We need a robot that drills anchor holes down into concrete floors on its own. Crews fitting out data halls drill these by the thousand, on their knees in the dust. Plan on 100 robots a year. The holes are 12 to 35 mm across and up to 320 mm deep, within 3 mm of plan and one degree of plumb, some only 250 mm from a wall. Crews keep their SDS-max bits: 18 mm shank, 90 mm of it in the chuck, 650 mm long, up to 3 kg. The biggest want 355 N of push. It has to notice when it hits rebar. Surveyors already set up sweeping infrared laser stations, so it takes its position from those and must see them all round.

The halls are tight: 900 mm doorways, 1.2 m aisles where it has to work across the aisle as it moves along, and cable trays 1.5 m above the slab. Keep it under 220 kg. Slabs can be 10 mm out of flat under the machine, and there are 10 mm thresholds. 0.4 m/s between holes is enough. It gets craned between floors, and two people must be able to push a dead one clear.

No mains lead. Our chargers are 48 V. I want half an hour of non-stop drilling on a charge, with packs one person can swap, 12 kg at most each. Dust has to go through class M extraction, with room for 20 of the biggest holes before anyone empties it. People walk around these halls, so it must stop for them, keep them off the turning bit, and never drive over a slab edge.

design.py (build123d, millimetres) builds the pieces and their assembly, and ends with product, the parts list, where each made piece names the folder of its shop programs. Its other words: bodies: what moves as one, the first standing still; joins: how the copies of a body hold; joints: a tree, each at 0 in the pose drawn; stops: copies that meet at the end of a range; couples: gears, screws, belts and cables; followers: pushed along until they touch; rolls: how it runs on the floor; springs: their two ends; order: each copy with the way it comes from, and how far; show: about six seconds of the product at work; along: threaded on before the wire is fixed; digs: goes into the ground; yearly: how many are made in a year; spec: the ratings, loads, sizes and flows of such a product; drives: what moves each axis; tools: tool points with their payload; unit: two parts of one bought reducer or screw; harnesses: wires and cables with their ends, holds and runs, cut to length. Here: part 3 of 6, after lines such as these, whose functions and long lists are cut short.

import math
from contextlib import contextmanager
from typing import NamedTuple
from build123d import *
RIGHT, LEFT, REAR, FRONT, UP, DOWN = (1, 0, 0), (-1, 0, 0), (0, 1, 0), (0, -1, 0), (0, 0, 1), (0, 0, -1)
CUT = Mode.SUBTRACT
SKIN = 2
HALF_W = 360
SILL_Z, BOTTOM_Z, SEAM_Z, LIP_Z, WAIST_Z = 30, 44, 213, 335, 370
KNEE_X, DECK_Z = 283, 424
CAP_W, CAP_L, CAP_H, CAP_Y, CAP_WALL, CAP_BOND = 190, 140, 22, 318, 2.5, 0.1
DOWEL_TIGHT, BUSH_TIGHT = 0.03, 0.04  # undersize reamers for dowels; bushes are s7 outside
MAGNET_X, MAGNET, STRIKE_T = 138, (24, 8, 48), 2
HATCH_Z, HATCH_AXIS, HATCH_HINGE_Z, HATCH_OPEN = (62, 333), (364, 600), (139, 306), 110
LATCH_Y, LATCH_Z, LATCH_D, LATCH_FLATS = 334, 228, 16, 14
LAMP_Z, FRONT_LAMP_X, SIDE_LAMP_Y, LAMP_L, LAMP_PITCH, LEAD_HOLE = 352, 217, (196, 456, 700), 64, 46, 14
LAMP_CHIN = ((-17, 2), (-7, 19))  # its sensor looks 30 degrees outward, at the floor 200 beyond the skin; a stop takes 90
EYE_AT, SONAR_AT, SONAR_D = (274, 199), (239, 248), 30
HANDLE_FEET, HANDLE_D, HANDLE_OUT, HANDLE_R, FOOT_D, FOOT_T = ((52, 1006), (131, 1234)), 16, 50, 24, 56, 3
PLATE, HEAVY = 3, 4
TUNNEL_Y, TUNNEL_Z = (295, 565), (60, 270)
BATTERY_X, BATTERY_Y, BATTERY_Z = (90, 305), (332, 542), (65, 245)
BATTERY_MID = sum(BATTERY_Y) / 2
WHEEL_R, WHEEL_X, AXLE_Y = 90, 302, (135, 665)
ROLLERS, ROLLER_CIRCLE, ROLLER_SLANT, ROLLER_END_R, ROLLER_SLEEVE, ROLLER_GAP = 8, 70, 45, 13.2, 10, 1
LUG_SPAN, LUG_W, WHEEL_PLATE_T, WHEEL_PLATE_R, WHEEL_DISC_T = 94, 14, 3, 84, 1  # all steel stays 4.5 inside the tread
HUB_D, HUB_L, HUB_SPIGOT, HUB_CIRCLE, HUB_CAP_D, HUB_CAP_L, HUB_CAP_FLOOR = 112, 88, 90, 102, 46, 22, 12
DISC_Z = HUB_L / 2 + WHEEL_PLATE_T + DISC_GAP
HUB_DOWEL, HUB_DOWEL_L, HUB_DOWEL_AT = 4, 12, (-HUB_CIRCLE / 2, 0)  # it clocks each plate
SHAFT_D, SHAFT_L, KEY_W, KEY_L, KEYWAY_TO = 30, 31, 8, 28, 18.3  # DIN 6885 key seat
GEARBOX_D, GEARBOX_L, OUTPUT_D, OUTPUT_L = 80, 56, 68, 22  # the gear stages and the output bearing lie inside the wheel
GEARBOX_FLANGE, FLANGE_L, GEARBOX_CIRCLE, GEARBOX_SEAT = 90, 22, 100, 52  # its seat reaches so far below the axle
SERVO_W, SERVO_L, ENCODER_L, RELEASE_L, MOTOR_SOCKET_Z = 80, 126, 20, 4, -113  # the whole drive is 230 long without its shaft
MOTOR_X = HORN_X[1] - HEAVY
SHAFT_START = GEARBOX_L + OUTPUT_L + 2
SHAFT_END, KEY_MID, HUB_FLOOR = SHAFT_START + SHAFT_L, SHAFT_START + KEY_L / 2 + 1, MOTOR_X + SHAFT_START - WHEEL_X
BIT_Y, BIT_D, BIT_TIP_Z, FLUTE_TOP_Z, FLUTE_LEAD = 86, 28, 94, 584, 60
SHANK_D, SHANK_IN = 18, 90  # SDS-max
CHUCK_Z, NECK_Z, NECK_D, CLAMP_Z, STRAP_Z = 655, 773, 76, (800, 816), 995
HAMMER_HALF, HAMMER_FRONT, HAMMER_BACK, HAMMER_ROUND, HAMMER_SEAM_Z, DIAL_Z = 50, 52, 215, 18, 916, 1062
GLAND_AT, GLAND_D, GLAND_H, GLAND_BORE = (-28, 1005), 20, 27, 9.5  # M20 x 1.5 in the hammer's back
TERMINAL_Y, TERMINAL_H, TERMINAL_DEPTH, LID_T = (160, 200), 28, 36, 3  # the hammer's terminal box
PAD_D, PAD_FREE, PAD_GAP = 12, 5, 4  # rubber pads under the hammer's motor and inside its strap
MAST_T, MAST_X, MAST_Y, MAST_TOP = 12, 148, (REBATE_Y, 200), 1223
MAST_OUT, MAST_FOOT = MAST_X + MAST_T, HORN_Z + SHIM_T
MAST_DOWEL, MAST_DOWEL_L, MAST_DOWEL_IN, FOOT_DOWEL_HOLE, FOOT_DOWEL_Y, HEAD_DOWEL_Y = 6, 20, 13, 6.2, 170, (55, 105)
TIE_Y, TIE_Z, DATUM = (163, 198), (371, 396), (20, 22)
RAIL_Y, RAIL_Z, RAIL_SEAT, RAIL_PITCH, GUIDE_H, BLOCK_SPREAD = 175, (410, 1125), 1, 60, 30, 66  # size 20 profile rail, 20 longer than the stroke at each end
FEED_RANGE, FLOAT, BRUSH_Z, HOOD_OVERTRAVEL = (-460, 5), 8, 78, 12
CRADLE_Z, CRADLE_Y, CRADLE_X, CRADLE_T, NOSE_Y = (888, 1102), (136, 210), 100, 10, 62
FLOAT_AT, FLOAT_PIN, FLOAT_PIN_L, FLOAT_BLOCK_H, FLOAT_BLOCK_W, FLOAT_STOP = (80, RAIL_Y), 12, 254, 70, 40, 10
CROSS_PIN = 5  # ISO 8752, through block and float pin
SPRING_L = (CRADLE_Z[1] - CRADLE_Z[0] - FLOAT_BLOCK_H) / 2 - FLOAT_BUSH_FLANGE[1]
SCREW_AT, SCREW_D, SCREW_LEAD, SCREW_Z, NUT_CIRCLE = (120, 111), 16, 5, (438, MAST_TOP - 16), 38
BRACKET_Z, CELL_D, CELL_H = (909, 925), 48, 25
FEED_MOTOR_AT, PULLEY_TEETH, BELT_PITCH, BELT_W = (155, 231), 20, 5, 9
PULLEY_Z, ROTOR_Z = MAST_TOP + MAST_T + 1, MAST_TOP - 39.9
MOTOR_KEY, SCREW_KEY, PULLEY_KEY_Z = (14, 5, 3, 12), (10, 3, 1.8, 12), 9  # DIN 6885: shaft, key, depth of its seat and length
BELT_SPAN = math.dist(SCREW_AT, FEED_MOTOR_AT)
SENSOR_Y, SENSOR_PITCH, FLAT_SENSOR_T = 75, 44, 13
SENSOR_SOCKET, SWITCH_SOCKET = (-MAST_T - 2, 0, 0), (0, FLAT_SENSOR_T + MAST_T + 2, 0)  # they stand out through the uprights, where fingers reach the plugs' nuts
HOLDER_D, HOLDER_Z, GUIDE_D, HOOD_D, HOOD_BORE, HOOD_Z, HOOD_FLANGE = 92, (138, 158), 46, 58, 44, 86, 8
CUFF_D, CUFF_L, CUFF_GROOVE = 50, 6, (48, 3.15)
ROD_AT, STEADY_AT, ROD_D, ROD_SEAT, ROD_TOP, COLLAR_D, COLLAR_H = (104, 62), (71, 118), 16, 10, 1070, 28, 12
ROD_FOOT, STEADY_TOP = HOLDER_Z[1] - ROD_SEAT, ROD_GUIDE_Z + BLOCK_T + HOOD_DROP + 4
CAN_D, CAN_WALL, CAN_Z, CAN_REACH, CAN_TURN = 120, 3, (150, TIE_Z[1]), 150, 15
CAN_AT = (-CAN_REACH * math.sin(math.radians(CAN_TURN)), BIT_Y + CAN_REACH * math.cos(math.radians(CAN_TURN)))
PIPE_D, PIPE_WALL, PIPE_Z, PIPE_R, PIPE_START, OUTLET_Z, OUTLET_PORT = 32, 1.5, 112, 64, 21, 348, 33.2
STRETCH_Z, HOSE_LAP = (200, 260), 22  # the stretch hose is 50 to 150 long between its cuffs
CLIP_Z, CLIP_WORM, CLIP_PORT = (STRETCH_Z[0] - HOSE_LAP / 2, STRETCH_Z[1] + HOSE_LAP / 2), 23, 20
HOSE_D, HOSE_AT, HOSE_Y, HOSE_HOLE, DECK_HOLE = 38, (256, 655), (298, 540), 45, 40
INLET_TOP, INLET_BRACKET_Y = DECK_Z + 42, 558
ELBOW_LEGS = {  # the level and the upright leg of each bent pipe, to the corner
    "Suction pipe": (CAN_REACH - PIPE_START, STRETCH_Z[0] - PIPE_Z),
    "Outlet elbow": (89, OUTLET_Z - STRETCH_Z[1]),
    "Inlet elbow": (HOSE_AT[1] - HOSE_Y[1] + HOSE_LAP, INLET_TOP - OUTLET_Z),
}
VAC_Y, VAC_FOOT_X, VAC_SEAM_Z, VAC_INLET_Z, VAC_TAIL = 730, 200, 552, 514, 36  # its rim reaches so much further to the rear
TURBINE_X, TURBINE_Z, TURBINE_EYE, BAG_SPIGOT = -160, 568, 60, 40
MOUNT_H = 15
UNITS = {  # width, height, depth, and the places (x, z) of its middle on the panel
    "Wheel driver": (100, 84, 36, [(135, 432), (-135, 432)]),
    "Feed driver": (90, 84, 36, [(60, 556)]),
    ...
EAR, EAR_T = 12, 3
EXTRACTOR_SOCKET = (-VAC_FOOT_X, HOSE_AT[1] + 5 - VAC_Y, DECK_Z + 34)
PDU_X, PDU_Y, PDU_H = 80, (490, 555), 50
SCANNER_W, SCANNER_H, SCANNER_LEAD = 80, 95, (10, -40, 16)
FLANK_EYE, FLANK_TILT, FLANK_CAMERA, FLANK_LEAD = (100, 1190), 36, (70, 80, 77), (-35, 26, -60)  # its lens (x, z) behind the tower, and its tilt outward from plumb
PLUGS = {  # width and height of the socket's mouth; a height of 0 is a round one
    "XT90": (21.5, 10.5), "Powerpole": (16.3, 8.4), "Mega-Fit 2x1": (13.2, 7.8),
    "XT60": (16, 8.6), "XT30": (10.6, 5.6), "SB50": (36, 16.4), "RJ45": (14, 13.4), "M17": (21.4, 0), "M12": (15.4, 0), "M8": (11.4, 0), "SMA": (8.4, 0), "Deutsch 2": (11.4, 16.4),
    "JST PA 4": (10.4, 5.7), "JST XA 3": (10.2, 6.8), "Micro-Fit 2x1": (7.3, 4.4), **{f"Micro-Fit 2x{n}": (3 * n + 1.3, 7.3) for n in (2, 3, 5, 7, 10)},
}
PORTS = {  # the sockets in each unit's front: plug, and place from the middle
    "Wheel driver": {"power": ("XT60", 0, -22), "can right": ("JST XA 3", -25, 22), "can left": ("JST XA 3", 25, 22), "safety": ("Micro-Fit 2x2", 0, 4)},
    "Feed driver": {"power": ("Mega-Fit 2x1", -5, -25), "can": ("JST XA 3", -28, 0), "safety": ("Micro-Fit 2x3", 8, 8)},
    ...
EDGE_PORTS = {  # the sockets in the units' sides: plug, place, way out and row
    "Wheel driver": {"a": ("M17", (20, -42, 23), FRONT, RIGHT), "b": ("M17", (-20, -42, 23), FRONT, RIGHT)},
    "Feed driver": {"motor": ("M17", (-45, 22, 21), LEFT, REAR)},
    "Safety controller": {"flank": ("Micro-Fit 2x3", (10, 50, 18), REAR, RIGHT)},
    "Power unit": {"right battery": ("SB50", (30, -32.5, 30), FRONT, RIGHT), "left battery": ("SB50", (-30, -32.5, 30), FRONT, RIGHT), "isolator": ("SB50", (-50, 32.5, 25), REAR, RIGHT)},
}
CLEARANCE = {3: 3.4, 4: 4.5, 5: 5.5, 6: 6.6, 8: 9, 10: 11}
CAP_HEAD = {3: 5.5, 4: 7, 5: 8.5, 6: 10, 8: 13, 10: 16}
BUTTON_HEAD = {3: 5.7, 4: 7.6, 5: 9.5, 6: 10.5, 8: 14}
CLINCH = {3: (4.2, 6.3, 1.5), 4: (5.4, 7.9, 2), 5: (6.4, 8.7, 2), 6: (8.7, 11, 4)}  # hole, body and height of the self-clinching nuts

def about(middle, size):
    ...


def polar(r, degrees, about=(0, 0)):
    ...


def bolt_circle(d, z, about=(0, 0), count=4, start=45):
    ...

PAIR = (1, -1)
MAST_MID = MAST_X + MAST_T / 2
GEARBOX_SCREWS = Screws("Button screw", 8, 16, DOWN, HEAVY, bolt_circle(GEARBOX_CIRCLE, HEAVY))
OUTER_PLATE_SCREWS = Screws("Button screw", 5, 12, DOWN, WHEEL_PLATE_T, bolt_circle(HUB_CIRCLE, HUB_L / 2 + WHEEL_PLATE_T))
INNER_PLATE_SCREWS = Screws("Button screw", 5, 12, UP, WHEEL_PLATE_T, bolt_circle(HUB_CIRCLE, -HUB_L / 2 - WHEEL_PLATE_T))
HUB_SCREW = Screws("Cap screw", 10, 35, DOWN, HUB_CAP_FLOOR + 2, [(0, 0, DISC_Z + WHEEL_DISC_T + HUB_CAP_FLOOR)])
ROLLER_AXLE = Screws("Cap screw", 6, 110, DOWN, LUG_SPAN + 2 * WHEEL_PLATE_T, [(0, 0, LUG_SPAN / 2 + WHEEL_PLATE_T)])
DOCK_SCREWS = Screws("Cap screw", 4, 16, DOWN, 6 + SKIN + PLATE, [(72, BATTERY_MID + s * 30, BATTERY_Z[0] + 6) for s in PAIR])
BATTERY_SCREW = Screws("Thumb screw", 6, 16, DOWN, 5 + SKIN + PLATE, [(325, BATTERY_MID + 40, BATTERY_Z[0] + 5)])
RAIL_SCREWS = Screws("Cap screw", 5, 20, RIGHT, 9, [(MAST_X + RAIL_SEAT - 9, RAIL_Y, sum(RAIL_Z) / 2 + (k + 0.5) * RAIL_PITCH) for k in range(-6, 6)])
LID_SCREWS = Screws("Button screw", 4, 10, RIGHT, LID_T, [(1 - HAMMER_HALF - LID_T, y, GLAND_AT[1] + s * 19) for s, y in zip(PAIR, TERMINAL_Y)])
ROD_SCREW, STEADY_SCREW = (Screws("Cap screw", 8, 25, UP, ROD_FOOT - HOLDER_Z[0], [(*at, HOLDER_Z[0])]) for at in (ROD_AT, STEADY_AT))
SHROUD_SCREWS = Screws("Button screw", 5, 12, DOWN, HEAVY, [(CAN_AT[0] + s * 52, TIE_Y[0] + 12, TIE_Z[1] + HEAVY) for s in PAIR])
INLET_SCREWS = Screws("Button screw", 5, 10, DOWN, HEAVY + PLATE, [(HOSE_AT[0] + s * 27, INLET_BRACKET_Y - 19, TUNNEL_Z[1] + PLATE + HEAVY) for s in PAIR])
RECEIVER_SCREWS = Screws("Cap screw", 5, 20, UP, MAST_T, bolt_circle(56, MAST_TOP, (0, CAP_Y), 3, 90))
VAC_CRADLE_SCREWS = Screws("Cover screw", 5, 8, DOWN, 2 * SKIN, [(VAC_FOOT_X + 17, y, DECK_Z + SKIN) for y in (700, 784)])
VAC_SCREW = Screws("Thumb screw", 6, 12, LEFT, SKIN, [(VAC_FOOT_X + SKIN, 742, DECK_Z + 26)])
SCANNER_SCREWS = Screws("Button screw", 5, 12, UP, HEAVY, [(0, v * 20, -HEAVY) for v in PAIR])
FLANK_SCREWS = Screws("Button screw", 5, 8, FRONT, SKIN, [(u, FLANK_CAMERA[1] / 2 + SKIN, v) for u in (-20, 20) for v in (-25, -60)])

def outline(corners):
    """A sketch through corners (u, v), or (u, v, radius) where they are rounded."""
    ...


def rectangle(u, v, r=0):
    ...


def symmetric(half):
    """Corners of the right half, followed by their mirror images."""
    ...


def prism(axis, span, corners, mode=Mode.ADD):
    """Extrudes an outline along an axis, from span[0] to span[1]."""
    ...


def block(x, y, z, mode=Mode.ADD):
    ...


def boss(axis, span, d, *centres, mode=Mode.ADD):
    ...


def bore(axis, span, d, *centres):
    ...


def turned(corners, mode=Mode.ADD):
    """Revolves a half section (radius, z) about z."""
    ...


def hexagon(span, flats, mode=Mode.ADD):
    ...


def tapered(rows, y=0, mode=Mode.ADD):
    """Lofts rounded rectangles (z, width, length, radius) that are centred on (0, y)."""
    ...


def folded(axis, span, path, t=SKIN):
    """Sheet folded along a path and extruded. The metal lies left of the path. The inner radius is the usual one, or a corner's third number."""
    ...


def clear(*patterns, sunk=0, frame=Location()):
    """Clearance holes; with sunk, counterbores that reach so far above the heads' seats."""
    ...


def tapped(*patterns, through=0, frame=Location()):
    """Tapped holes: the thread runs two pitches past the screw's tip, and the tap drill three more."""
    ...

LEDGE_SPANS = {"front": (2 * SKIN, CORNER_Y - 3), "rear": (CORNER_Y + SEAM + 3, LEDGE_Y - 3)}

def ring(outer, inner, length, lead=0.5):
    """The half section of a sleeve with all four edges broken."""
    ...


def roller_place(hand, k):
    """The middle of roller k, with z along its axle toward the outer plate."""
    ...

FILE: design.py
def make_elbow(name):
    """Its corner is the origin; the level leg points to the front and the other one up."""
    level, upright = ELBOW_LEGS[name]
    with BuildPart() as pipe:
        with BuildLine(Plane.YZ):
            FilletPolyline((-level, 0), (0, 0), (0, upright), radius=PIPE_R)
        with BuildSketch(Plane((0, -level, 0), z_dir=REAR)):
            Circle(PIPE_D / 2)
            Circle(PIPE_D / 2 - PIPE_WALL, mode=CUT)
        sweep()
    return pipe.part


def make_hose_shroud():
    """It guards the stretch hose and is open below: all dust goes on to the extractor's bag."""
    with BuildPart() as shroud:
        boss("z", CAN_Z, CAN_D)
        bore("z", CAN_Z, CAN_D - 2 * CAN_WALL)
        bore("y", (0, CAN_D), OUTLET_PORT, (0, OUTLET_Z))
        bore("x", (0, CAN_D), CLIP_PORT, (CLIP_WORM, CLIP_Z[1]))  # for the upper clip's driver
    return shroud.part


def make_shroud_cap():
    r, front = CAN_D / 2, TIE_Y[0] + 2 - CAN_AT[1]
    with BuildPart() as cap:
        prism("z", (CAN_Z[1], CAN_Z[1] + HEAVY), symmetric([(r, front, 4), (r, r, r)]))
        clear(SHROUD_SCREWS, frame=Pos(*CAN_AT).inverse())
    return cap.part


def make_inlet_bracket():
    """It holds the inlet elbow upright, so that the extractor's cuff slides on to it."""
    low = TUNNEL_Z[1] + PLATE
    with BuildPart() as bracket:
        folded("x", about(HOSE_AT[0], 72), [(INLET_BRACKET_Y - 28, low), (INLET_BRACKET_Y + HEAVY, low), (INLET_BRACKET_Y + HEAVY, OUTLET_Z + 26)], HEAVY)
        bore("y", (INLET_BRACKET_Y, INLET_BRACKET_Y + HEAVY), PIPE_D + 0.2, (HOSE_AT[0], OUTLET_Z))
        clear(INLET_SCREWS)
    return bracket.part


def make_extractor_cradle():
    with BuildPart() as cradle:
        folded("y", about(VAC_SCREW.at[0][1], 110), [(VAC_FOOT_X, DECK_Z + 40), (VAC_FOOT_X, DECK_Z), (VAC_FOOT_X + 28, DECK_Z)])
        clear(VAC_CRADLE_SCREWS, VAC_SCREW)
    return cradle.part


# ---------------------------------------------------------------- bought: fasteners
def make_cap_screw(d, length):
    r, head = d / 2, CAP_HEAD[d] / 2
    with BuildPart() as screw:
        turned([(0, -length), (0.8 * r, -length), (r, 0.2 * r - length), (r, 0), (head, 0), (head, 0.9 * d), (head - 0.1 * d, d), (0, d)])
        hexagon((0.45 * d, d), {3: 2.5, 4: 3, 5: 4, 6: 5, 8: 6, 10: 8}[d], CUT)
    return screw.part


def make_button_screw(d, length):
    r, head, high = d / 2, BUTTON_HEAD[d] / 2, 0.55 * d
    with BuildPart() as screw:
        turned([(0, -length), (0.8 * r, -length), (r, 0.2 * r - length), (r, 0), (head, 0), (head, 0.15 * high), (0.82 * head, 0.7 * high, 0.4 * d), (0.42 * head, high), (0, high)])
        hexagon((0.35 * high, high), {3: 2, 4: 2.5, 5: 3, 6: 4, 8: 5}[d], CUT)
    return screw.part


def make_hex_screw(d, length, flats, height):
    r = d / 2
    with BuildPart() as screw:
        turned([(0, -length), (0.8 * r, -length), (r, 0.2 * r - length), (r, 0), (0, 0)])
        hexagon((0, height), flats)
    return screw.part


def make_thumb_screw(d, length):
    with BuildPart() as screw:
        turned([(0, -length), (d / 2 - 0.6, -length), (d / 2, 0.6 - length), (d / 2, 0), (d, 0), (d, 10, 1), (2 * d, 10, 0.5), (2 * d, 15, 0.5), (0, 15)])
    return screw.part


def make_set_screw(d, length):
    with BuildPart() as screw:
        turned([(0, -length), (0.3 * d, -length), (d / 2, 0.2 * d - length), (d / 2, 0), (0, 0)])
        hexagon((-d / 2, 0), d / 2, CUT)
    return screw.part


def make_post(d, length, height):
    with BuildPart() as post:
        hexagon((0, height), {3: 5.5, 5: 8}[d])
        boss("z", (-length, 0), d)
        bore("z", (height - 2 * d, height), d)
    return post.part


def make_nut(d, flats, height, collar=0):
    with BuildPart() as nut:
        hexagon((0, height), flats)
        if collar:
            boss("z", (height, collar), 0.9 * flats)
        bore("z", (0, height + collar), d)
    return nut.part


def make_clinch_nut(d):
    shank, body, height = CLINCH[d]
    with BuildPart() as nut:
        boss("z", (-0.9, 0), shank)
        boss("z", (0, height), body)
        bore("z", (-0.9, height), d)
    return nut.part


def make_sleeve(outer, inner, length):
    """Washers, plain bushes, bearing rings, cuffs and coil springs."""
    with BuildPart() as sleeve:
        boss("z", (0, length), outer)
        bore("z", (0, length), inner)
    return sleeve.part


def make_dowel(d, length):
    with BuildPart() as pin:
        boss("z", (0, length), d)
        chamfer(pin.edges().filter_by(GeomType.CIRCLE), 0.1 * d)
    return pin.part


def make_spring_pin(d, length):
    """It hangs under z = 0, with its slot toward -y."""
    with BuildPart() as pin:
        boss("z", (-length, 0), d)
        chamfer(pin.edges().filter_by(GeomType.CIRCLE), 0.1 * d)
        bore("z", (-length, 0), 0.6 * d)
        block(about(0, 0.6), (-d, 0), (-length, 0), CUT)
    return pin.part


EYE_BOLT_D = 8  # thread, major diameter
EYE_BOLT_PITCH = 1.25  # thread pitch
EYE_BOLT_L = 13  # thread length below the collar
EYE_BOLT_COLLAR = 20  # collar diameter
EYE_BOLT_E = 6  # collar height
EYE_BOLT_OUTER = 36  # ring, outer diameter
EYE_BOLT_INNER = 20  # ring, inner diameter
EYE_BOLT_H = 36  # from the seat to the ring's top


def make_eye_bolt_bolt():
    wire = (EYE_BOLT_OUTER - EYE_BOLT_INNER) / 2
    middle = EYE_BOLT_H - EYE_BOLT_OUTER / 2
    with BuildPart() as bolt:
        Cylinder(EYE_BOLT_D / 2, EYE_BOLT_L, align=(Align.CENTER, Align.CENTER, Align.MAX))
        chamfer(bolt.faces().sort_by(Axis.Z)[0].edges(), EYE_BOLT_PITCH * 0.6)
        # the collar rises as a cone into the ring
        Cylinder(EYE_BOLT_COLLAR / 2, 0.45 * EYE_BOLT_E, align=(Align.CENTER, Align.CENTER, Align.MIN))
        with Locations((0, 0, 0.45 * EYE_BOLT_E)):
            Cone(0.49 * EYE_BOLT_COLLAR, 0.28 * wire, 0.55 * EYE_BOLT_E, align=(Align.CENTER, Align.CENTER, Align.MIN))
        with Locations(Location((0, 0, middle), (90, 0, 0))):
            Torus(EYE_BOLT_OUTER / 2 - wire / 2, wire / 2)
    return bolt.part


def make_hammer_pad():
    with BuildPart() as pad:
        turned([(0, -PAD_FREE), (PAD_D / 2 - 1, -PAD_FREE), (PAD_D / 2, 0), (0, 0)])
    return pad.part


def make_tie_mount():
    with BuildPart() as mount:
        prism("z", (0, 1.5), rectangle((-9.5, 9.5), (-9.5, 9.5), 2))
        block((-4, 4), (-5, 5), (1.5, 5))
        block((-4, 4), (-2.5, 2.5), (1.5, 3.5), CUT)
    return mount.part


def make_grommet(hole, inner, t):
    a, b, lip = inner / 2, hole / 2, 0.75 * t
    with BuildPart() as grommet:
        turned([(a, -lip, lip / 2), (b + lip, -lip, lip / 2), (b + lip, 0), (b, 0), (b, t), (b + lip, t), (b + lip, t + lip, lip / 2), (a, t + lip, lip / 2)])
    return grommet.part


def make_hose_clip():
    r = HOSE_D / 2
    with BuildPart() as clip:
        boss("z", (-4.5, 4.5), HOSE_D + 1.4)
        block((-9, 9), (r - 3, r + 8), (-5.5, 5.5))
        boss("x", (9, 16), 7, (CLIP_WORM, 0))
        bore("z", (-5.5, 5.5), HOSE_D)
    return clip.part


def socket(plug, at, out, row=None):
    """The mouth of a socket whose plug comes out along out."""
    w, h = PLUGS[plug]
    if h:
        prism(Plane(at, row, out), (-1.5, 0), rectangle(about(0, w), about(0, h)), CUT)
    else:
        bore(Plane(at, z_dir=out), (-1.5, 0), w)


# ---------------------------------------------------------------- bought: running gear
def make_gearmotor():
    """A wheel drive. Its mounting face is z = 0: the gearbox stands before it, the braked servo behind."""
    r, nose, tip, back = GEARBOX_D / 2, OUTPUT_D / 2, GEARBOX_L + OUTPUT_L, -FLANGE_L - SERVO_L
    with BuildPart() as motor:
        turned([(0, 0), (r, 0), (r, GEARBOX_L - 1), (r - 1, GEARBOX_L), (nose, GEARBOX_L), (nose, tip - 1), (nose - 1, tip), (19.05, tip), (19.05, GEARBOX_L - 20.1), (0, GEARBOX_L - 20.1)])
        prism("z", (-FLANGE_L, 0), rectangle(about(0, GEARBOX_FLANGE), about(0, GEARBOX_FLANGE), 8))
        prism("z", (back + ENCODER_L, -FLANGE_L), rectangle(about(0, SERVO_W), about(0, SERVO_W), 10))  # motor and brake
        turned([(0, back), (39, back, 6), (39, back + ENCODER_L), (0, back + ENCODER_L)])  # encoder
        prism("z", (back - RELEASE_L, back), rectangle((-7, 34), (-7, 7), 6))  # lever that releases the brake by hand, so that the robot can be pushed
        boss("x", (SERVO_W / 2, 52), 26, (0, MOTOR_SOCKET_Z))
        socket("M17", (52, 0, MOTOR_SOCKET_Z), RIGHT)
        tapped(GEARBOX_SCREWS)
    return motor.part


def make_gearmotor_shaft():
    r = SHAFT_D / 2 - 0.01
    with BuildPart() as shaft:
        turned([(0, GEARBOX_L - 20), (19, GEARBOX_L - 20), (19, SHAFT_START), (r, SHAFT_START), (r, SHAFT_END - 1), (r - 1, SHAFT_END), (5, SHAFT_END), (5, SHAFT_END - 26), (0, SHAFT_END - 26)])
        prism("x", (11, SHAFT_D), rectangle(about(0, KEY_W), about(KEY_MID, KEY_L), KEY_W / 2), CUT)
    return shaft.part


def make_key(width, height, length):
    with BuildPart() as key:
        with BuildSketch():
            SlotOverall(length, width)
        extrude(amount=height)
        chamfer(key.faces().sort_by(Axis.Z)[0].edges() + key.faces().sort_by(Axis.Z)[-1].edges(), 0.25)
    return key.part


def key_seat(key, z):
    shaft, width, depth, length = key
    prism("x", (shaft / 2 - depth, shaft), rectangle(about(0, width), about(z, length), width / 2), CUT)


def make_roller():
    """It turns on two bearings about a sleeve, which the axle clamps between the lugs and which takes its thrust."""
    half, hole = LUG_SPAN / 2 - ROLLER_GAP, ROLLER_SLEEVE / 2 + 0.03
    with BuildPart() as roller:
        with BuildSketch(Plane.XZ):
            with BuildLine():
                ThreePointArc((ROLLER_END_R, -half), (WHEEL_R - ROLLER_CIRCLE, 0), (ROLLER_END_R, half))
                Polyline((ROLLER_END_R, half), (hole, half), (hole, -half), (ROLLER_END_R, -half))
            make_face()
        revolve(axis=Axis.Z)
    return roller.part


def make_shoulder_screw(d, length, thread, thread_length):
    head, high, end = 0.75 * d + 0.5, d / 2 + 1.5, -length - thread_length
    with BuildPart() as screw:
        turned([(0, end), (0.4 * thread, end), (thread / 2, end + 0.1 * thread), (thread / 2, -length), (d / 2, -length), (d / 2, 0), (head, 0), (head, high - 0.7), (head - 0.7, high), (0, high)])
        hexagon((2, high), d / 2, CUT)
    return screw.part


def make_flanged_bush(inner, outer, length, flange):
    """Its flange stands on z = 0."""
    a, b, c, t = inner / 2, (outer + BUSH_TIGHT) / 2, flange[0] / 2, flange[1]
    with BuildPart() as bush:
        turned([(a, t - length), (b, t - length), (b, 0), (c, 0), (c, t), (a, t)])
    return bush.part


def make_bumper(d, height, thread, stud):
    with BuildPart() as bumper:
        turned([(0, -stud), (thread / 2, -stud), (thread / 2, 0), (d / 2, 0), (d / 2, height, 2), (0, height)])
    return bumper.part


# ---------------------------------------------------------------- bought: feed
def rail_section(play):
    return symmetric([(10 + play, 0), (10 + play, 8), (7.3 + play, 10), (7.3 + play, 12), (10 + play, 14), (10 + play, 16.6 + play), (9, 17.5 + play)])


def make_rail():
    """It lies on z = 0 and runs along x."""
    with BuildPart() as rail:
        prism("x", about(0, RAIL_Z[1] - RAIL_Z[0]), rail_section(0))
        with Locations((0, 0, 17.5)), GridLocations(RAIL_PITCH, 1, len(RAIL_SCREWS.at), 1):
            CounterBoreHole(3, 4.75, 8.5)
    return rail.part


def make_rail_block():
    with BuildPart() as piece:
        block(about(0, 50.5), (-22, 22), (4.6, GUIDE_H))
        block(about(0, 78), (-21.3, 21.3), (4.6, GUIDE_H - 1.3))  # end caps and wipers
        prism("x", about(0, 78), rail_section(0.05), CUT)
        bore("z", (GUIDE_H - 6, GUIDE_H), 5, *[(u * 18, v * 16) for u in PAIR for v in PAIR])
    return piece.part


def make_ball_screw():
    """Its shoulder under the fixed bearings is z = 0."""
    low, r = SCREW_Z[0] - SCREW_Z[1], SCREW_D / 2
    foot, head = 10.01 / 2, 12.01 / 2  # k6 journals
    with BuildPart() as screw:
        turned([(0, low - 11), (4.5, low - 11), (foot, low - 10.5), (foot, low), (r - 1, low), (r, low + 1), (r, 0), (head, 0), (head, 15), (6, 15), (6, 29), (5, 29), (5, 49.5), (4.5, 50), (0, 50)])
        block((-5, -4), (-5, 5), (30, 50), CUT)  # flat for the pulley's set screw
        key_seat(SCREW_KEY, PULLEY_Z + PULLEY_KEY_Z - SCREW_Z[1])
    return screw.part


def make_ball_nut():
    with BuildPart() as nut:
        boss("z", (0, 10), 48)
        block((-24, 24), (-20, 20), (0, 10), Mode.INTERSECT)
        boss("z", (-40, 0), 28)
        bore("z", (-40, 10), SCREW_D)
        bore("z", (0, 10), CLEARANCE[5], *[p[:2] for p in bolt_circle(NUT_CIRCLE, 0)])
    return nut.part


def make_load_cell():
    holes = [p[:2] for p in bolt_circle(NUT_CIRCLE, 0)]
    with BuildPart() as cell:
        turned(ring(CELL_D, 28.2, CELL_H))
        bore("z", (0, 11), 5, *holes)
        bore("z", (CELL_H - 12, CELL_H), 5, *holes)
    return cell.part


def make_feed_motor():
    with BuildPart() as motor:
        prism("z", (-118, 0), rectangle((-30, 30), (-30, 30), 5))
        prism("z", (-150, -118), rectangle((-29, 29), (-29, 29), 14))  # brake and encoder
        boss("z", (0, 3), 50)
        bore("z", (-40, 3), 14.1)
        bore("z", (-13, 0), 5, *[p[:2] for p in bolt_circle(70, 0)])
        socket("M17", (10, 0, -150), DOWN)
    return motor.part


def make_feed_motor_shaft():
    with BuildPart() as shaft:
        add(make_dowel(14, 70))
        block((-7, -6), (-7, 7), (48, 70), CUT)  # flat for the pulley's set screw
        key_seat(MOTOR_KEY, PULLEY_Z + PULLEY_KEY_Z - ROTOR_Z)
    return shaft.part


PULLEY_R = PULLEY_TEETH * BELT_PITCH / (2 * math.pi)


def make_pulley(key):
    """HTD 5M; it stands on its hub."""
    hole, width, depth, _ = key
    with BuildPart() as pulley:
        boss("z", (10, 21), 2 * PULLEY_R - 1.14)
        bore("z", (10, 21), 3.5, *[polar(PULLEY_R - 1.1, k * 360 / PULLEY_TEETH) for k in range(PULLEY_TEETH)])
        boss("z", (0, 9), 26)
        for z in (9, 21):
            boss("z", (z, z + 1), 36)
        bore("z", (0, 22), hole)
        block((0, hole / 2 - depth + width + 0.2), about(0, width), (0, 22), CUT)
        bore("x", (-13, 0), 4, (0, 4.5))
    return pulley.part


def make_belt():
    loop = lambda r: rectangle((-r, BELT_SPAN + r), (-r, r), r)
    r = PULLEY_R - 1
    teeth = [(k * BELT_PITCH, s * r) for k in range(1, round(BELT_SPAN / BELT_PITCH)) for s in PAIR]
    teeth += [polar(s * r, 90 + k * 360 / PULLEY_TEETH, (x, 0)) for s, x in ((1, 0), (-1, BELT_SPAN)) for k in range(PULLEY_TEETH // 2 + 1)]
    with BuildPart() as belt:
        prism("z", (0, BELT_W), loop(PULLEY_R + 1.17))
        prism("z", (0, BELT_W), loop(PULLEY_R - 0.57), CUT)
        boss("z", (0, BELT_W), 3, *teeth)
    return belt.part


def make_shaft_collar():
    with BuildPart() as collar:
        turned(ring(COLLAR_D, ROD_D, COLLAR_H))
        bore("x", (-COLLAR_D / 2, 0), 6, (0, COLLAR_H / 2))
    return collar.part


def make_rod(top):
    with BuildPart() as rod:
        boss("z", (0, top - ROD_FOOT), ROD_D)
        chamfer(rod.edges().filter_by(GeomType.CIRCLE), 0.5)
        tapped(ROD_SCREW, frame=Pos(*ROD_AT, ROD_FOOT).inverse())
    return rod.part


def make_float_pin():
    with BuildPart() as pin:
        add(make_dowel(FLOAT_PIN, FLOAT_PIN_L))
        bore("y", (-FLOAT_PIN, FLOAT_PIN), CROSS_PIN, (0, FLOAT_PIN_L / 2))
    return pin.part


# ---------------------------------------------------------------- bought: hammer and extractor; the hammer's origin is on its axis at the floor
def make_hammer():
    case = (2 * HAMMER_HALF - 1, 2 * HAMMER_FRONT, HAMMER_ROUND)
    with BuildPart() as hammer:
        turned([(0, NECK_Z), (36, NECK_Z, 2), (37, CLAMP_Z[0] - 5), (40, CLAMP_Z[0] - 4), (40, CLAMP_Z[0]), (NECK_D / 2, CLAMP_Z[0]), (NECK_D / 2, CLAMP_Z[1]), (41, CLAMP_Z[1]), (41, 838), (42.5, 840), (43.5, 892), (0, 892)])
        tapered([(888, 88, 88, 36), (904, *case), (1075, *case), (1098, 84, 88, 24)])  # gear case
        prism("z", about(HAMMER_SEAM_Z, 1.5), rectangle(about(0, case[0] + 2), about(0, case[1] + 2)), CUT)  # seam
        prism("z", about(HAMMER_SEAM_Z, 1.5), rectangle(about(0, case[0] - 2), about(0, case[1] - 2), HAMMER_ROUND - 1))
        prism("y", (-HAMMER_FRONT - 2, 8 - HAMMER_FRONT), symmetric([(30, DIAL_Z - 36, 30), (30, DIAL_Z + 26, 12)]))  # raised field round the mode dial
        prism("y", (20, HAMMER_BACK), rectangle(about(0, 2 * HAMMER_HALF - 2), (CRADLE_Z[0] + PAD_GAP, 1052), 22))  # motor
        prism("y", (-HAMMER_FRONT - 2, -HAMMER_FRONT), [(-20, 921, 16), (20, 921, 16), (20, 984, 3), (-20, 984, 3)])
        for k in range(5):
            prism("y", (-HAMMER_FRONT - 2, 4 - HAMMER_FRONT), rectangle(about(0, 32 if k else 24), about(931 + 11.5 * k, 4), 1.5), CUT)  # vents
        bore("y", (-HAMMER_FRONT, -38), 8, (-34, 901), (34, 901))
        bore("z", (NECK_Z, NECK_Z + 60), 40.1)
        prism("x", (-HAMMER_HALF, TERMINAL_DEPTH - HAMMER_HALF), rectangle(TERMINAL_Y, about(GLAND_AT[1], TERMINAL_H), 3), CUT)
        bore("y", (TERMINAL_Y[1], HAMMER_BACK), GLAND_D, GLAND_AT)
        tapped(LID_SCREWS)
    return hammer.part


def make_terminal_lid():
    with BuildPart() as lid:
        prism("x", (1 - HAMMER_HALF - LID_T, 1 - HAMMER_HALF), rectangle((TERMINAL_Y[0] - 6, TERMINAL_Y[1] + 6), about(GLAND_AT[1], TERMINAL_H + 22), 5))
        clear(LID_SCREWS)
    return lid.part


def make_cable_gland():
    """It is drawn tightened, and seats on z = 0."""
    a, b = GLAND_BORE / 2, GLAND_D / 2
    with BuildPart() as gland:
        for span in ((0, 6.5), (7.5, 17)):
            hexagon(span, 25)
        turned([(0, -8), (b - 0.7, -8), (b, -7.3), (b, 17), (12, 17), (12, GLAND_H, 5), (0, GLAND_H)])
        turned([(0, -8), (7, -8), (7, 6), (a, 12), (a, GLAND_H - 3), (a + 2, GLAND_H), (0, GLAND_H)], CUT)
    return gland.part


def make_hammer_grip():
    with BuildPart() as grip:
        prism("x", (-21, 21), [(-25, 1098), (44, 1098), (44, 1110, 4), (20, 1158, 14), (160, 1158, 18), (160, 1052), (205, 1052), (205, 1195, 40), (-25, 1195, 35)])
    return grip.part


def make_mode_dial():
    with BuildPart() as dial:
        turned([(0, 0), (23, 0), (22, 5, 1), (0, 5)])
        prism("z", (0, 11), rectangle((-8, 8), (-30, 20), 5))
    return dial.part


def make_chuck():
    grooves = [p for z in (730, 741, 752, 763) for p in ((34.5, z - 2), (32.5, z), (34.5, z + 2))]
    with BuildPart() as chuck:
        turned([(SHANK_D / 2, CHUCK_Z), (20, CHUCK_Z, 4), (27, 668), (29.5, 670, 1), (29.5, 676, 1), (28.5, 677), (30, 712, 6), (34.5, 720, 4), *grooves, (34.5, NECK_Z - 0.5), (20, NECK_Z - 0.5), (20, NECK_Z + 59.9), (0, NECK_Z + 59.9),
                (0, CHUCK_Z + SHANK_IN), (SHANK_D / 2, CHUCK_Z + SHANK_IN)])
        with Locations((0, 0, CHUCK_Z + 55)), PolarLocations(SHANK_D / 2, 3):
            Box(5, 3.8, 60)  # drive keys
        with Locations((0, 0, CHUCK_Z + 50)), PolarLocations(SHANK_D / 2, 2, 90):
            Box(1.6, 5, 10)  # sprung locking segments
    return chuck.part


def make_bit():
    r, top, start, quarter = SHANK_D / 2 - 0.02, CHUCK_Z + SHANK_IN, BIT_TIP_Z + 14, FLUTE_LEAD / 4
    count = int((FLUTE_TOP_Z - start - 6) // quarter)
    end = start + count * quarter
    lands = outline([polar(d / 2, 90 * k + a) for k in range(4) for d, a in ((BIT_D - 0.6, -13), (BIT_D - 0.6, 13), (19, 45))]).face()
    twist = Solid.extrude_linear_with_rotation(lands, (0, 0, 0), (0, 0, quarter), 90)
    with BuildPart() as bit:
        turned([(0, BIT_TIP_Z), (BIT_D / 2, BIT_TIP_Z + 7), (BIT_D / 2, start), (0, start)])  # carbide head
        add([Pos(0, 0, start + k * quarter) * twist for k in range(count)])
        turned([(0, end), (BIT_D / 2, end), (r, FLUTE_TOP_Z), (r, top - 1.5), (r - 1.5, top), (0, top)])
        with Locations((0, 0, top - 35)), PolarLocations(SHANK_D / 2, 3):
            Box(5.4, 4, 70, mode=CUT)  # drive grooves
        with Locations((0, 0, CHUCK_Z + 43)), PolarLocations(SHANK_D / 2, 2, 90):
            Box(2, 5.2, 24, mode=CUT)  # locking grooves
    return bit.part


def make_brush_skirt():
    r, lip, top = CUFF_D / 2, CUFF_GROOVE[0] / 2, HOOD_Z + CUFF_L
    with BuildPart() as brush:
        turned([(20, BRUSH_Z), (24, BRUSH_Z), (28, HOOD_Z - 2), (28, top), (lip, top), (lip, top - 3), (r, top - 3), (r, HOOD_Z), (22, HOOD_Z)])
    return brush.part


def make_hose():
    start, end = HOSE_Y
    cross = start + HOSE_LAP + HOSE_D
    with BuildPart() as hose:
        with BuildLine(Plane.XY.offset(OUTLET_Z)):
            FilletPolyline((CAN_AT[0], start), (CAN_AT[0], cross), (HOSE_AT[0], cross), (HOSE_AT[0], end), radius=HOSE_D)
        with BuildSketch(Plane((CAN_AT[0], start, OUTLET_Z), z_dir=REAR)):
            Circle(HOSE_D / 2)
            Circle(PIPE_D / 2, mode=CUT)
        sweep()
    return hose.part


VAC_INLET = (HOSE_AT[0], HOSE_AT[1] - VAC_Y)
VAC_ELBOW = (VAC_INLET[1], VAC_INLET_Z)


def make_extractor():
    """The tub. It lies across the deck; its origin is on the floor under its middle."""
    with BuildPart() as tub:
        tapered([(DECK_Z, 2 * VAC_FOOT_X, 200, 20), (468, 2 * VAC_FOOT_X, 220, 20), (496, 560, 270, 50), (VAC_SEAM_Z, 596, 300, 50)])
        tapered([(DECK_Z + 8, 360, 194, 16), (470, 360, 212, 16), (499, 550, 262, 46), (VAC_SEAM_Z, 588, 292, 46)], mode=CUT)
        for s in PAIR:
            prism("x", sorted((s * 280, s * 308)), rectangle((20, 70), (505, VAC_SEAM_Z), 5))  # latch
            prism("z", (500, VAC_SEAM_Z), rectangle(sorted((s * 284, s * 308)), (112, 150 + VAC_TAIL), 6))  # corner bumper
            prism("x", sorted((s * 308, s * 311)), rectangle((30, 60), (509, 538), 3))  # the latch's lever
            tapped(VAC_SCREW.side(s), frame=Pos(0, -VAC_Y))
        boss("x", (226, 306), 58, VAC_ELBOW)
        boss("x", (306, 318), 46, VAC_ELBOW)
        boss("x", (190, 226), BAG_SPIGOT, VAC_ELBOW)
        boss("z", (DECK_Z + 14, VAC_INLET_Z), 54, VAC_INLET)
        prism("y", about(VAC_INLET[1] + 8, 14), [(278, 442), (295, 442, 3), (295, 456, 8), (284, 482), (278, 482)])  # thumb lug on the inlet
        bore("z", (DECK_Z + 14, INLET_TOP + 4), 42, VAC_INLET)
        bore("z", (INLET_TOP, VAC_INLET_Z), PIPE_D, VAC_INLET)
        bore("x", (190, 276), PIPE_D + 2, VAC_ELBOW)
        socket("Deutsch 2", EXTRACTOR_SOCKET, LEFT, REAR)
    return tub.part


def make_inlet_cuff():
    """The rubber boot under the extractor's inlet. Its mouth finds the elbow from 6 off."""
    a, low, seat_z, top = PIPE_D / 2 - 0.3, DECK_Z + 3, DECK_Z + 14, INLET_TOP + 4
    with BuildPart() as cuff:
        turned([(a + 7, low), (30, low, 2), (30, seat_z - 3, 2), (27, seat_z), (21, seat_z), (21, top), (a, top), (a, low + 14)])
    return cuff.part


def make_extractor_head():
    with BuildPart() as head:
        tapered([(VAC_SEAM_Z, 620, 322 + VAC_TAIL, 14), (562, 628, 330 + VAC_TAIL, 14), (TURBINE_Z, 616, 318 + VAC_TAIL, 14)], VAC_TAIL / 2)  # rim
        tapered([(TURBINE_Z, 592, 236, 14), (722, 592, 236, 14), (746, 540, 190, 14)])
        tapered([(TURBINE_Z, 578, 228, 10), (722, 578, 228, 10)], mode=CUT)
        for s in PAIR:
            for y in (-70, 70):
                block((s * 293, s * 300), about(y, 8), (570, 722), CUT)
            prism("z", (728, 746), rectangle(sorted((s * 250, s * 300)), (-45, 45), 6), CUT)  # grip recess
            block((s * 294.5, s * 300), (-70, 70), about(674, 4), CUT)  # seam across the end panel
            for y in (-92, 92):
                prism("z", (728, 746), rectangle(sorted((s * 252, s * 280)), about(y, 36), 5), CUT)  # stacking pockets
        block((-82, -78), (-115, 115), (TURBINE_Z, 722))  # the wall between turbine and bag
        prism("z", (VAC_SEAM_Z, TURBINE_Z), rectangle((-76, 280), (-105, 105), 10), CUT)  # the bag rises into the head
        bore("z", (VAC_SEAM_Z, TURBINE_Z), TURBINE_EYE, (TURBINE_X, 0))
        for k in range(6):
            prism("y", (110, 120), rectangle((-270, -95), about(610 + 14 * k, 6), 3), CUT)  # exhaust
    return head.part


def make_turbine():
    with BuildPart() as turbine:
        turned([(TURBINE_EYE / 2, 0), (68, 0, 4), (68, 45, 6), (42, 52), (42, 125, 8), (0, 125), (0, 30), (TURBINE_EYE / 2, 30)])
        with Locations((0, 0, 20)), PolarLocations(48, 8):
            Box(44, 14, 12, mode=CUT)
    return turbine.part


def make_fine_filter():
    """It hangs under z = 0."""
    with BuildPart() as cartridge:
        prism("z", (-48, 0), [polar(76 - 16 * (k % 2), 7.5 * k) for k in range(48)])
        bore("z", (-44, 0), 112)
    return cartridge.part


def make_dust_bag():
    """It holds 15 litres, the spoil of forty of the deepest holes with this bit."""
    side = lambda t: [(t - 70, 440 + t, 10), (172 - t, 440 + t, 10), (172 - t, 482 + t), (205 - t, 482 + t), (205 - t, 572 + t), (272 - t, 572 + t, 10), (272 - t, 716 - t, 10), (t - 70, 716 - t, 10)]
    with BuildPart() as bag:
        prism("y", (-96, 96), side(0))
        prism("y", (-95.5, 95.5), side(0.5), CUT)
        bore("x", (200, 205), BAG_SPIGOT, VAC_ELBOW)
    return bag.part


# ---------------------------------------------------------------- bought: electrics and fittings
def make_battery():
    """Its origin is under the middle of its plug end."""
    length, width, height = (b - a for a, b in (BATTERY_X, BATTERY_Y, BATTERY_Z))
    with BuildPart() as pack:
        prism("x", (0, length), rectangle(about(0, width), (0, height), 8))
        chamfer(pack.faces().sort_by(Axis.X)[0].edges(), 5)
        prism("z", (0, 5), rectangle((length - 10, length + 34), (22, 58), 4))
        prism("z", (100, 118), [(length, -60), (length + 34, -60, 14), (length + 34, 60, 14), (length, 60), (length, 48), (length + 24, 48, 6), (length + 24, -48, 6), (length, -48)])
        block((0, 14), (-20.2, 20.2), (13.8, 34.2), CUT)
        clear(BATTERY_SCREW, frame=Pos(BATTERY_X[0], BATTERY_MID, BATTERY_Z[0]).inverse())
    return pack.part


def make_battery_dock():
    with BuildPart() as dock:
        block((-28, -8), (-38, 38), (0, 6))
        block((-28, 0), (-23, 23), (0, 38))
        block((0, 13), (-20, 20), (14, 34))
        clear(DOCK_SCREWS, frame=Pos(BATTERY_X[0], BATTERY_MID, BATTERY_Z[0]).inverse())
    return dock.part


def make_unit(name):
    """A cased unit with two ears; it stands on z = 0."""
    w, h, depth = UNITS[name][:3] if name in UNITS else (2 * PDU_X, PDU_Y[1] - PDU_Y[0], PDU_H)
    with BuildPart() as unit:
        prism("z", (0, depth), rectangle(about(0, w), about(0, h), 3))
        prism("z", (0, EAR_T), rectangle(about(0, w + 2 * EAR), about(0, h - 20), 3))
        bore("z", (0, EAR_T), CLEARANCE[4 if name in UNITS else 5], *[(s * (w + EAR) / 2, 0) for s in PAIR])
        for plug, u, v in PORTS[name].values():
            socket(plug, (u, v, depth), UP, RIGHT)
        for plug, at, out, row in EDGE_PORTS.get(name, {}).values():
            socket(plug, at, out, row)
    return unit.part


def make_rubber_mount():
    with BuildPart() as mount:
        boss("z", (0, MOUNT_H), 15)
        boss("z", (-10, MOUNT_H + 10), 4)
    return mount.part

def sensor_back():
    """Two M4 holes in the face x = 0, which lies on the left upright, and an M12 socket on a neck."""
    bore("x", (0, 10), 4, (0, SENSOR_PITCH / 2), (0, -SENSOR_PITCH / 2))
    boss("x", (SENSOR_SOCKET[0], 0), 18)
    socket("M12", SENSOR_SOCKET, LEFT)


def make_inclinometer():
    with BuildPart() as sensor:
        prism("x", (0, 22), rectangle((-32, 40), (-54, 56), 4))
        prism("x", (22, 52), rectangle((-36, 38), (-48, 46), 16))
        prism("x", (52, 74), rectangle((-26, 44), (-52, 50), 8))
        boss("x", (74, 80), 58, (9, 0))
        boss("x", (74, 77), 9, *[(9 + u * 26, v * 41) for u in PAIR for v in PAIR])
        sensor_back()
    return sensor.part


def make_bit_gauge():
    """It reads the flutes' diameter through a window, and so tells a missing bit or one of the wrong size.

    The head is checked by the feed: at each touch on the slab, load cell and encoder give the bit's length, which shows
    a snapped bit, and a worn or lost tip shows as too slow an advance at the set thrust.
    """
    with BuildPart() as gauge:
        prism("y", (-28, 28), rectangle((0, 62), (-72, 72), 5))
        block((52, 56), (-28, -25), (-60, 66), CUT)
        prism("x", (60, 62), rectangle(about(BIT_Y - SENSOR_Y, 20), (-40, 40), 3), CUT)
        for z in (14, -30):
            boss("y", (-33, -28), 36, (28, z))
            with Locations((28, -24, z)):
                Sphere(17)
        sensor_back()
    return gauge.part


def make_dust_sensor():
    with BuildPart() as sensor:
        prism("y", (-32, 30), [(0, -48), (40, -48, 3), (40, 40, 5), (20, 42, 3), (0, 42)])
        block((0, 34), (-24, 24), (-60, -48))
        sensor_back()
    return sensor.part


def make_bit_camera():
    """Its lens stands out past the devices below it, and sees the guide bush and the hood."""
    with BuildPart() as camera:
        prism("x", (0, 14), rectangle((-30, 30), (-30, 60), 4))
        block((14, 34), (2, 28), (20, 42))
        aim = Plane((34, 15, 50), REAR, (0.3, 0, -1))
        boss(aim, (0, 56), 40)
        boss(aim, (56, 70), 30)
        bore(aim, (67, 70), 24)
        sensor_back()
    return camera.part


def make_receiver():
    with BuildPart() as receiver:
        turned([(0, 0), (38, 0), (38, 46, 2), (32, 48), (32, 64, 3), (0, 64)])
        tapped(RECEIVER_SCREWS, frame=Pos(0, -CAP_Y, -MAST_TOP - MAST_T))
        boss("y", (-42, -30), 20, (0, 14))
        socket("M12", (0, -42, 14), FRONT)
    return receiver.part


def make_scanner():
    """It stands on z = 0 and looks along y."""
    r = SCANNER_W / 2
    with BuildPart() as scanner:
        prism("z", (0, 52), [(-r, -r, 6), (r, -r, 6), (r, r, r), (-r, r, r)])
        turned([(0, 52), (r - 10, 52), (r - 4, SCANNER_H - 12), (r - 1, SCANNER_H - 12), (r - 1, SCANNER_H, 3), (0, SCANNER_H)])
        bore("z", (0, 12), 5, *[p[:2] for p in SCANNER_SCREWS.at])
    return scanner.part


def make_flank_camera():
    """It looks along z from z = 0, with its wider angle along y."""
    w, l, depth = FLANK_CAMERA
    with BuildPart() as camera:
        prism("z", (-depth, 0), rectangle(about(0, w), about(0, l), 6))
        prism("z", (-1, 0), rectangle(about(0, w - 12), about(0, l - 12), 4), CUT)
        tapped(FLANK_SCREWS)
    return camera.part


def make_door_switch():
    with BuildPart() as switch:
        prism("y", (0, FLAT_SENSOR_T), rectangle((-10, 10), (-17, 17), 2))
        boss("y", (0, SWITCH_SOCKET[1]), 14)
        socket("M8", SWITCH_SOCKET, REAR)
        bore("y", (0, FLAT_SENSOR_T), CLEARANCE[3], (0, -12), (0, 12))
    return switch.part


def make_barrel(d, length, head, height, edge=1):
    """A threaded barrel behind z = 0 with a head before it: sensors, lamps and buttons."""
    with BuildPart() as barrel:
        turned([(0, -length), (d / 2, -length), (d / 2, 0), (head / 2, 0), (head / 2, height, edge), (0, height)])
    return barrel.part


def make_sonar():
    with BuildPart() as sonar:
        add(make_barrel(SONAR_D, 17, 37, 6))
        bore("z", (3, 6), 27)
    return sonar.part


def make_isolator():
    with BuildPart() as switch:
        add(make_barrel(22, 34, 50, 8, 2))
        prism("z", (8, 26), rectangle((-6, 6), (-23, 23), 4))
        block((-1.5, 1.5), (10, 12.6), (-1.5, 0))  # key
    return switch.part


def make_stop_body():
    with BuildPart() as button:
        add(make_barrel(22, 34, 38, 16))
        bore("z", (4, 16), 18.2)
    return button.part


def make_stop_head():
    with BuildPart() as head:
        turned([(0, 9), (9, 9), (9, 21), (16, 21), (17, 29), (20, 30), (20, 41, 5), (0, 42)])
    return head.part


CHIN_A, CHIN_B = (Vector(0, *corner) for corner in LAMP_CHIN)
CHIN, DROP_WINDOW = Plane((CHIN_A + CHIN_B) / 2, RIGHT, Vector(RIGHT).cross(CHIN_B - CHIN_A)), rectangle((-12, 12), (-5, 5), 2)


def make_lamp():
    """A wedge with y upward; the drop sensor looks out of its sloping underside."""
    with BuildPart() as lamp:
        prism("x", about(0, LAMP_L), [(16, 0), (14, 16, 2), (*LAMP_CHIN[1], 2), LAMP_CHIN[0], (LAMP_CHIN[0][0], 0)])
        prism(CHIN, (-3, 0), DROP_WINDOW, CUT)
        holes = [(s * LAMP_PITCH / 2, 0) for s in PAIR]
        bore("z", (0, 6), CLEARANCE[3], *holes)
        bore("z", (6, LAMP_CHIN[1][1]), 6.2, *holes)
        socket("JST PA 4", (0, 0, 0), DOWN, RIGHT)
    return lamp.part


def make_drop_sensor():
    with BuildPart() as sensor:
        prism(CHIN, (-3, 0), DROP_WINDOW)
    return sensor.part


PENDANT_BUTTON_AT = (-30, 56)


def make_pendant():
    """The radio pendant. Its clip grips the handle's bar, which runs along z."""
    with BuildPart() as pendant:
        prism("y", (11, 39), [(-42, 36, 8), (-42, 74, 12), (8, 78, 22), (22, 20, 60), (12, -40, 80), (10, -125, 4), (-14, -125, 4), (-12, 36, 12)])
        prism("z", (-30, 30), [(-10, -3, 1), (10, -3, 1), (10, 12), (-10, 12)])
        bore("z", (-30, 30), HANDLE_D)
        bore("y", (11, 13), 14, PENDANT_BUTTON_AT)
        bore("y", (13, 15), 18, PENDANT_BUTTON_AT)
    return pendant.part


def make_pendant_button():
    with BuildPart() as button:
        turned([(0, -4), (9, -4), (9, -2), (7, -2), (7, 0), (11, 0), (11, 12, 5), (0, 13)])
    return button.part


def make_door_knob():
    with BuildPart() as knob:
        turned([(2.5, 0), (8, 0), (6, 12, 4), (16, 16, 2), (16, 24, 4), (0, 24), (0, 10), (2.5, 10)])
    return knob.part


def make_door_magnet(depth=MAGNET[1]):
    w, _, h = MAGNET
    with BuildPart() as magnet:
        prism("y", (0, depth), rectangle(about(0, w), about(0, h), 2))
        bore("y", (0, 6), 4, (0, -14), (0, 14))
    return magnet.part


def make_hatch_hinge_fixed():
    """Its pin is z, and its leaf lies toward +y."""
    with BuildPart() as leaf:
        prism("x", (-4, 0), rectangle((4.5, 22), (-22, 22), 2))
        stop = HATCH_OPEN - 90
        prism("z", (-7, 7), [(0, 0), polar(9, stop), (0, 12), (-4, 12), (-4, 0)])
        boss("z", (-7, 7), 8)
        boss("z", (-22, 22), 4)
        bore("x", (-4, 0), CLEARANCE[4], (14, -14), (14, 14))
    return leaf.part


def make_hatch_hinge_moving():
    with BuildPart() as leaf:
        prism("x", (-4, 0), [(0, -22), (0, 22), (-22, 22, 2), (-22, -22, 2)])
        boss("z", (-22, 22), 8)
        block((-4, 4), (-4.5, 4), (-7.1, 7.1), CUT)
        bore("z", (-22, 22), 4.1)
        bore("x", (-4, 0), CLEARANCE[4], (-14, -14), (-14, 14))
    return leaf.part


def make_latch_housing():
    with BuildPart() as housing:
        add(make_barrel(LATCH_D, 8, 24, 2, 0.5))
        for s in PAIR:
            block((s * LATCH_FLATS / 2, s * LATCH_D), about(0, LATCH_D), (-8, 0), CUT)
        bore("z", (-8, 2), 10.1)
    return housing.part


def make_latch_handle():
    with BuildPart() as handle:
        prism("z", (2.1, 6), [(-12, -12, 3), (12, -12, 3), (12, 62, 10), (0, 80, 3), (-12, 62, 10)])
        boss("z", (-8.2, 2.1), 10)
        block((-3.5, 3.5), (-3.5, 3.5), (-11, -8.2))
        bore("z", (-11, 1), 4)
    return handle.part


def make_latch_cam():
    with BuildPart() as cam:
        prism("y", (-8, 8), [(-9, -11.2), (18, -11.2), (22, -8.3), (33, -8.3), (33, -5.3), (21, -5.3), (17, -8.2), (-9, -8.2)])
        for s in PAIR:
            prism("x", (17, 33), [(s * 4, -5.3), (s * 8, -6.8), (s * 8, -5.3)], CUT)  # lead-in
        block((-3.55, 3.55), (-3.55, 3.55), (-12, -8), CUT)
    return cam.part


# ---------------------------------------------------------------- assembly: places, bodies, joins and order
PLACES, PLACED, BODIES, JOINS, ORDER = {}, {}, {"frame": []}, [], []
benches = [(ORDER, Location(), "frame")]
HERE = Location()


def facing(origin, z, x=None):
    return (Plane(origin, x, z) if x else Plane(origin, z_dir=z)).location


def pointing(place, way):
    return [round(v, 6) for v in (place * Pos(*way)).position - place.position]


def point_on(place, at):
    return [round(v, 3) for v in (place * Pos(*at)).position]


def put(piece, at=HERE, body=None):
    """Places a copy on the present bench and gives its name."""
    _, frame, usual = benches[-1]
    PLACES.setdefault(piece, []).append(frame * at)
    name = f"{piece}-{len(PLACES[piece])}"
    PLACED[name] = frame * at
    BODIES.setdefault(body or usual, []).append(name)
    return name


def step(names, way=UP, travel=1400, path=None, **words):
    steps, frame, _ = benches[-1]
    how = words or ({"path": [pointing(frame, move) for move in path]} if path else {"from": pointing(frame, way), "travel": travel})
    steps.append({"put": list(names), **(how if steps else {})})
    return names


def fit(piece, at=HERE, way=UP, travel=1400, path=None, body=None, **joins):
    name = put(piece, at, body)
    step([name], way, travel, path)
    JOINS.extend([name, other, kind] for kind, others in joins.items() for other in ([others] if isinstance(others, str) else others))
    return name


def drive(*patterns, body=None, spare=3, then=None):
    for screws in patterns:
        back = tuple(-Vector(screws.way))
        size = "" if screws.kind.endswith("post") else f" M{screws.d}x{screws.length}"
        names = step([put(screws.kind + size, facing(p, back), body) for p in screws.at], back, screws.length + spare, then and [tuple(Vector(back) * (screws.length + spare)), then])
    return names


def clinch(host, *patterns):
    for screws in patterns:
        nuts = [put(f"Clinch nut M{screws.d}", facing(Vector(p) + Vector(screws.way) * screws.grip, screws.way)) for p in screws.at]
        step(nuts, screws.way, 5)
        JOINS.extend([nut, host, "press"] for nut in nuts)


@contextmanager
def within(frame=HERE, body=None):
    steps, outer, usual = benches[-1]
    benches.append((steps, outer * frame, body or usual))
    yield
    benches.pop()


@contextmanager
def group(name, way=UP, travel=1400, path=None, frame=HERE, body=None):
    """What is fitted inside is built aside, and then put on as one."""
    steps, outer, usual = benches[-1]
    benches.append(([], outer * frame, body or usual))
    yield
    steps.append({"group": name, "steps": benches.pop()[0]})
    step(["@" + name], way, travel, path)


HAND = {1: "right", -1: "left"}


def other_side(s, middle):
    """Shifts a flat piece, whose middle plane is x = middle, to side s."""
    return Pos((s - 1) * middle, 0, 0)


def turned_round(s, y):
    """Turns a piece that is symmetric about y round to side s."""
    return HERE if s > 0 else Pos(0, 2 * y, 0) * Rot(0, 0, 180)


def turned_over(s, z):
    """Turns a piece that is symmetric about z over to side s."""
    return HERE if s > 0 else Pos(0, 0, 2 * z) * Rot(0, 180, 0)


def panel_part(piece, at, d, grip=SKIN, also=()):
    """A button, lamp or sensor with its lock nut behind the panel."""
    with within(at):
        names = step([put(piece)] + [put(other, body=body) for other, body in also], UP, 60)
        fit(f"Panel nut M{d}", Pos(0, 0, -grip) * Rot(180, 0, 0), DOWN, 34)
    return names


def with_nuts(piece, patterns, at=HERE, way=UP, **joins):
    """A sheet piece whose clinch nuts are pressed in before it is fitted."""
    with group(f"{piece.lower()} {len(PLACES.get(piece, ())) + 1}", way):
        name = fit(piece, at, **joins)
        clinch(name, *patterns)
    return name


def bond_ledge_plate(end, s, cover):
    out = (s * (DECK_Z - WAIST_Z), 0, HALF_W - KNEE_X)
    fit(f"Ledge plate {end}", facing((s * (HALF_W + KNEE_X) / 2, sum(LEDGE_SPANS[end]) / 2, (WAIST_Z + DECK_Z) / 2), out, REAR), (s, 0, 0), glue=cover)


def pod(at, out):
    """An amber lamp with its drop sensor."""
    place = facing(at, out, tuple(Vector(UP).cross(Vector(out))))
    return step([put("Amber lamp", place), put("Drop sensor", place)], out)[0]


def eye_bolt(at, out):
    """The four eyes lash the robot. To lift it, plumb legs go to a spreader frame over the roof, whose hook is 600 or more above the frame; any two eyes bear it twice over."""
    with within(facing(at, out, RIGHT)):
        fit("Eye bolt", Rot(0, 0, 90), UP, 60)
        fit("Nut M8", Pos(0, 0, -HEAVY) * Rot(180, 0, 0), DOWN, 12)


TIES = {}


def tie_mount(name, host, at, out, along, bundle=7):
    mount = fit("Tie mount", facing(at, out, tuple(Vector(along).cross(Vector(out)))), out, 12, glue=host)
    TIES[name] = {"tie": mount, "at": list(Vector(at) + Vector(out) * (5.2 + bundle / 2)), "along": list(along)}


WHEELS = {}


def wheel_module(name, s, x, y, hand, plug_way):
    with within(facing((s * x, y, WHEEL_R), (s, 0, 0), plug_way)):
        motor = [put("Gearmotor"), put("Gearmotor shaft", body=name)]
    under_tube = [(-s * (GEARBOX_L + 1), 0, 0), (0, 0, -5.5), (-s * OUTPUT_L, 0, 0), (0, 0, -14.5), (-s * (SHAFT_L + 3), 0, 0)]  # a rear drive passes under the pivot tube
    step(motor, path=([(-s * (SHAFT_END + 2), 0, 0)] if y == AXLE_Y[0] else under_tube) + [(0, 0, -150)])
    with within(PLACED[motor[0]]):
        drive(GEARBOX_SCREWS)
    kind, rollers = "A" if hand > 0 else "B", []
    WHEELS[name] = {"x": s * x, "y": y, "motor": motor, "rollers": rollers}
    with within(PLACED[motor[0]], name):
        fit("Wheel key", facing((11, 0, KEY_MID), RIGHT, UP), RIGHT, 10)
        with group(name, UP, 200, frame=Pos(0, 0, WHEEL_X - MOTOR_X)):
            hub = fit("Wheel hub")
            for way in PAIR:
                fit("Dowel 4x12", facing((*HUB_DOWEL_AT, way * (HUB_L / 2 + WHEEL_PLATE_T)), (0, 0, -way)), (0, 0, way), 20, press=hub)
            fit(f"Wheel plate {kind}", Rot(180, 0, 0), DOWN, 60)
            drive(INNER_PLATE_SCREWS)
            fit(f"Wheel plate {kind}", HERE, UP, 60)
            for k in range(ROLLERS):
                with within(roller_place(hand, k)):
                    rollers.append(step([put("Roller", body=f"{name} roller {k + 1}"), put("Roller sleeve", Pos(0, 0, -LUG_SPAN / 2))], RIGHT, 60)[0])
                    drive(ROLLER_AXLE)
                    fit("Lock nut M6", Pos(0, 0, -LUG_SPAN / 2 - WHEEL_PLATE_T) * Rot(180, 0, 0), DOWN, 20)
            drive(OUTER_PLATE_SCREWS)
        with within(Pos(0, 0, WHEEL_X - MOTOR_X)):
            fit("Wheel disc", HERE, UP, 60)
            fit("Hub cap", Pos(0, 0, DISC_Z + WHEEL_DISC_T), UP, 60)
            drive(HUB_SCREW)


def dowelled_upright(s):
    name = fit(f"Upright {HAND[s]}")
    fit("Dowel 6x20", facing((s * MAST_MID, FOOT_DOWEL_Y, MAST_FOOT + MAST_DOWEL_IN), DOWN), DOWN, 30, press=name)
    for y in HEAD_DOWEL_Y:
        fit("Dowel 6x20", Pos(s * MAST_MID, y, MAST_TOP - MAST_DOWEL_IN), UP, 30, press=name)
    return name


def float_spring(way):
    spring = fit("Float spring", facing((0, 0, way * FLOAT_BLOCK_H / 2), (0, 0, way)), UP, 250)
    return {"copy": spring, "from": ["carriage", point_on(PLACED[spring], (0, 0, 0))], "to": ["cradle", point_on(PLACED[spring], (0, 0, SPRING_L))]}


def collar(z, way=UP, travel=300):
    with within(Pos(*ROD_AT, z) * Rot(0, 0, 90)):
        name = fit("Shaft collar", HERE, way, travel, body="hood")
    return name
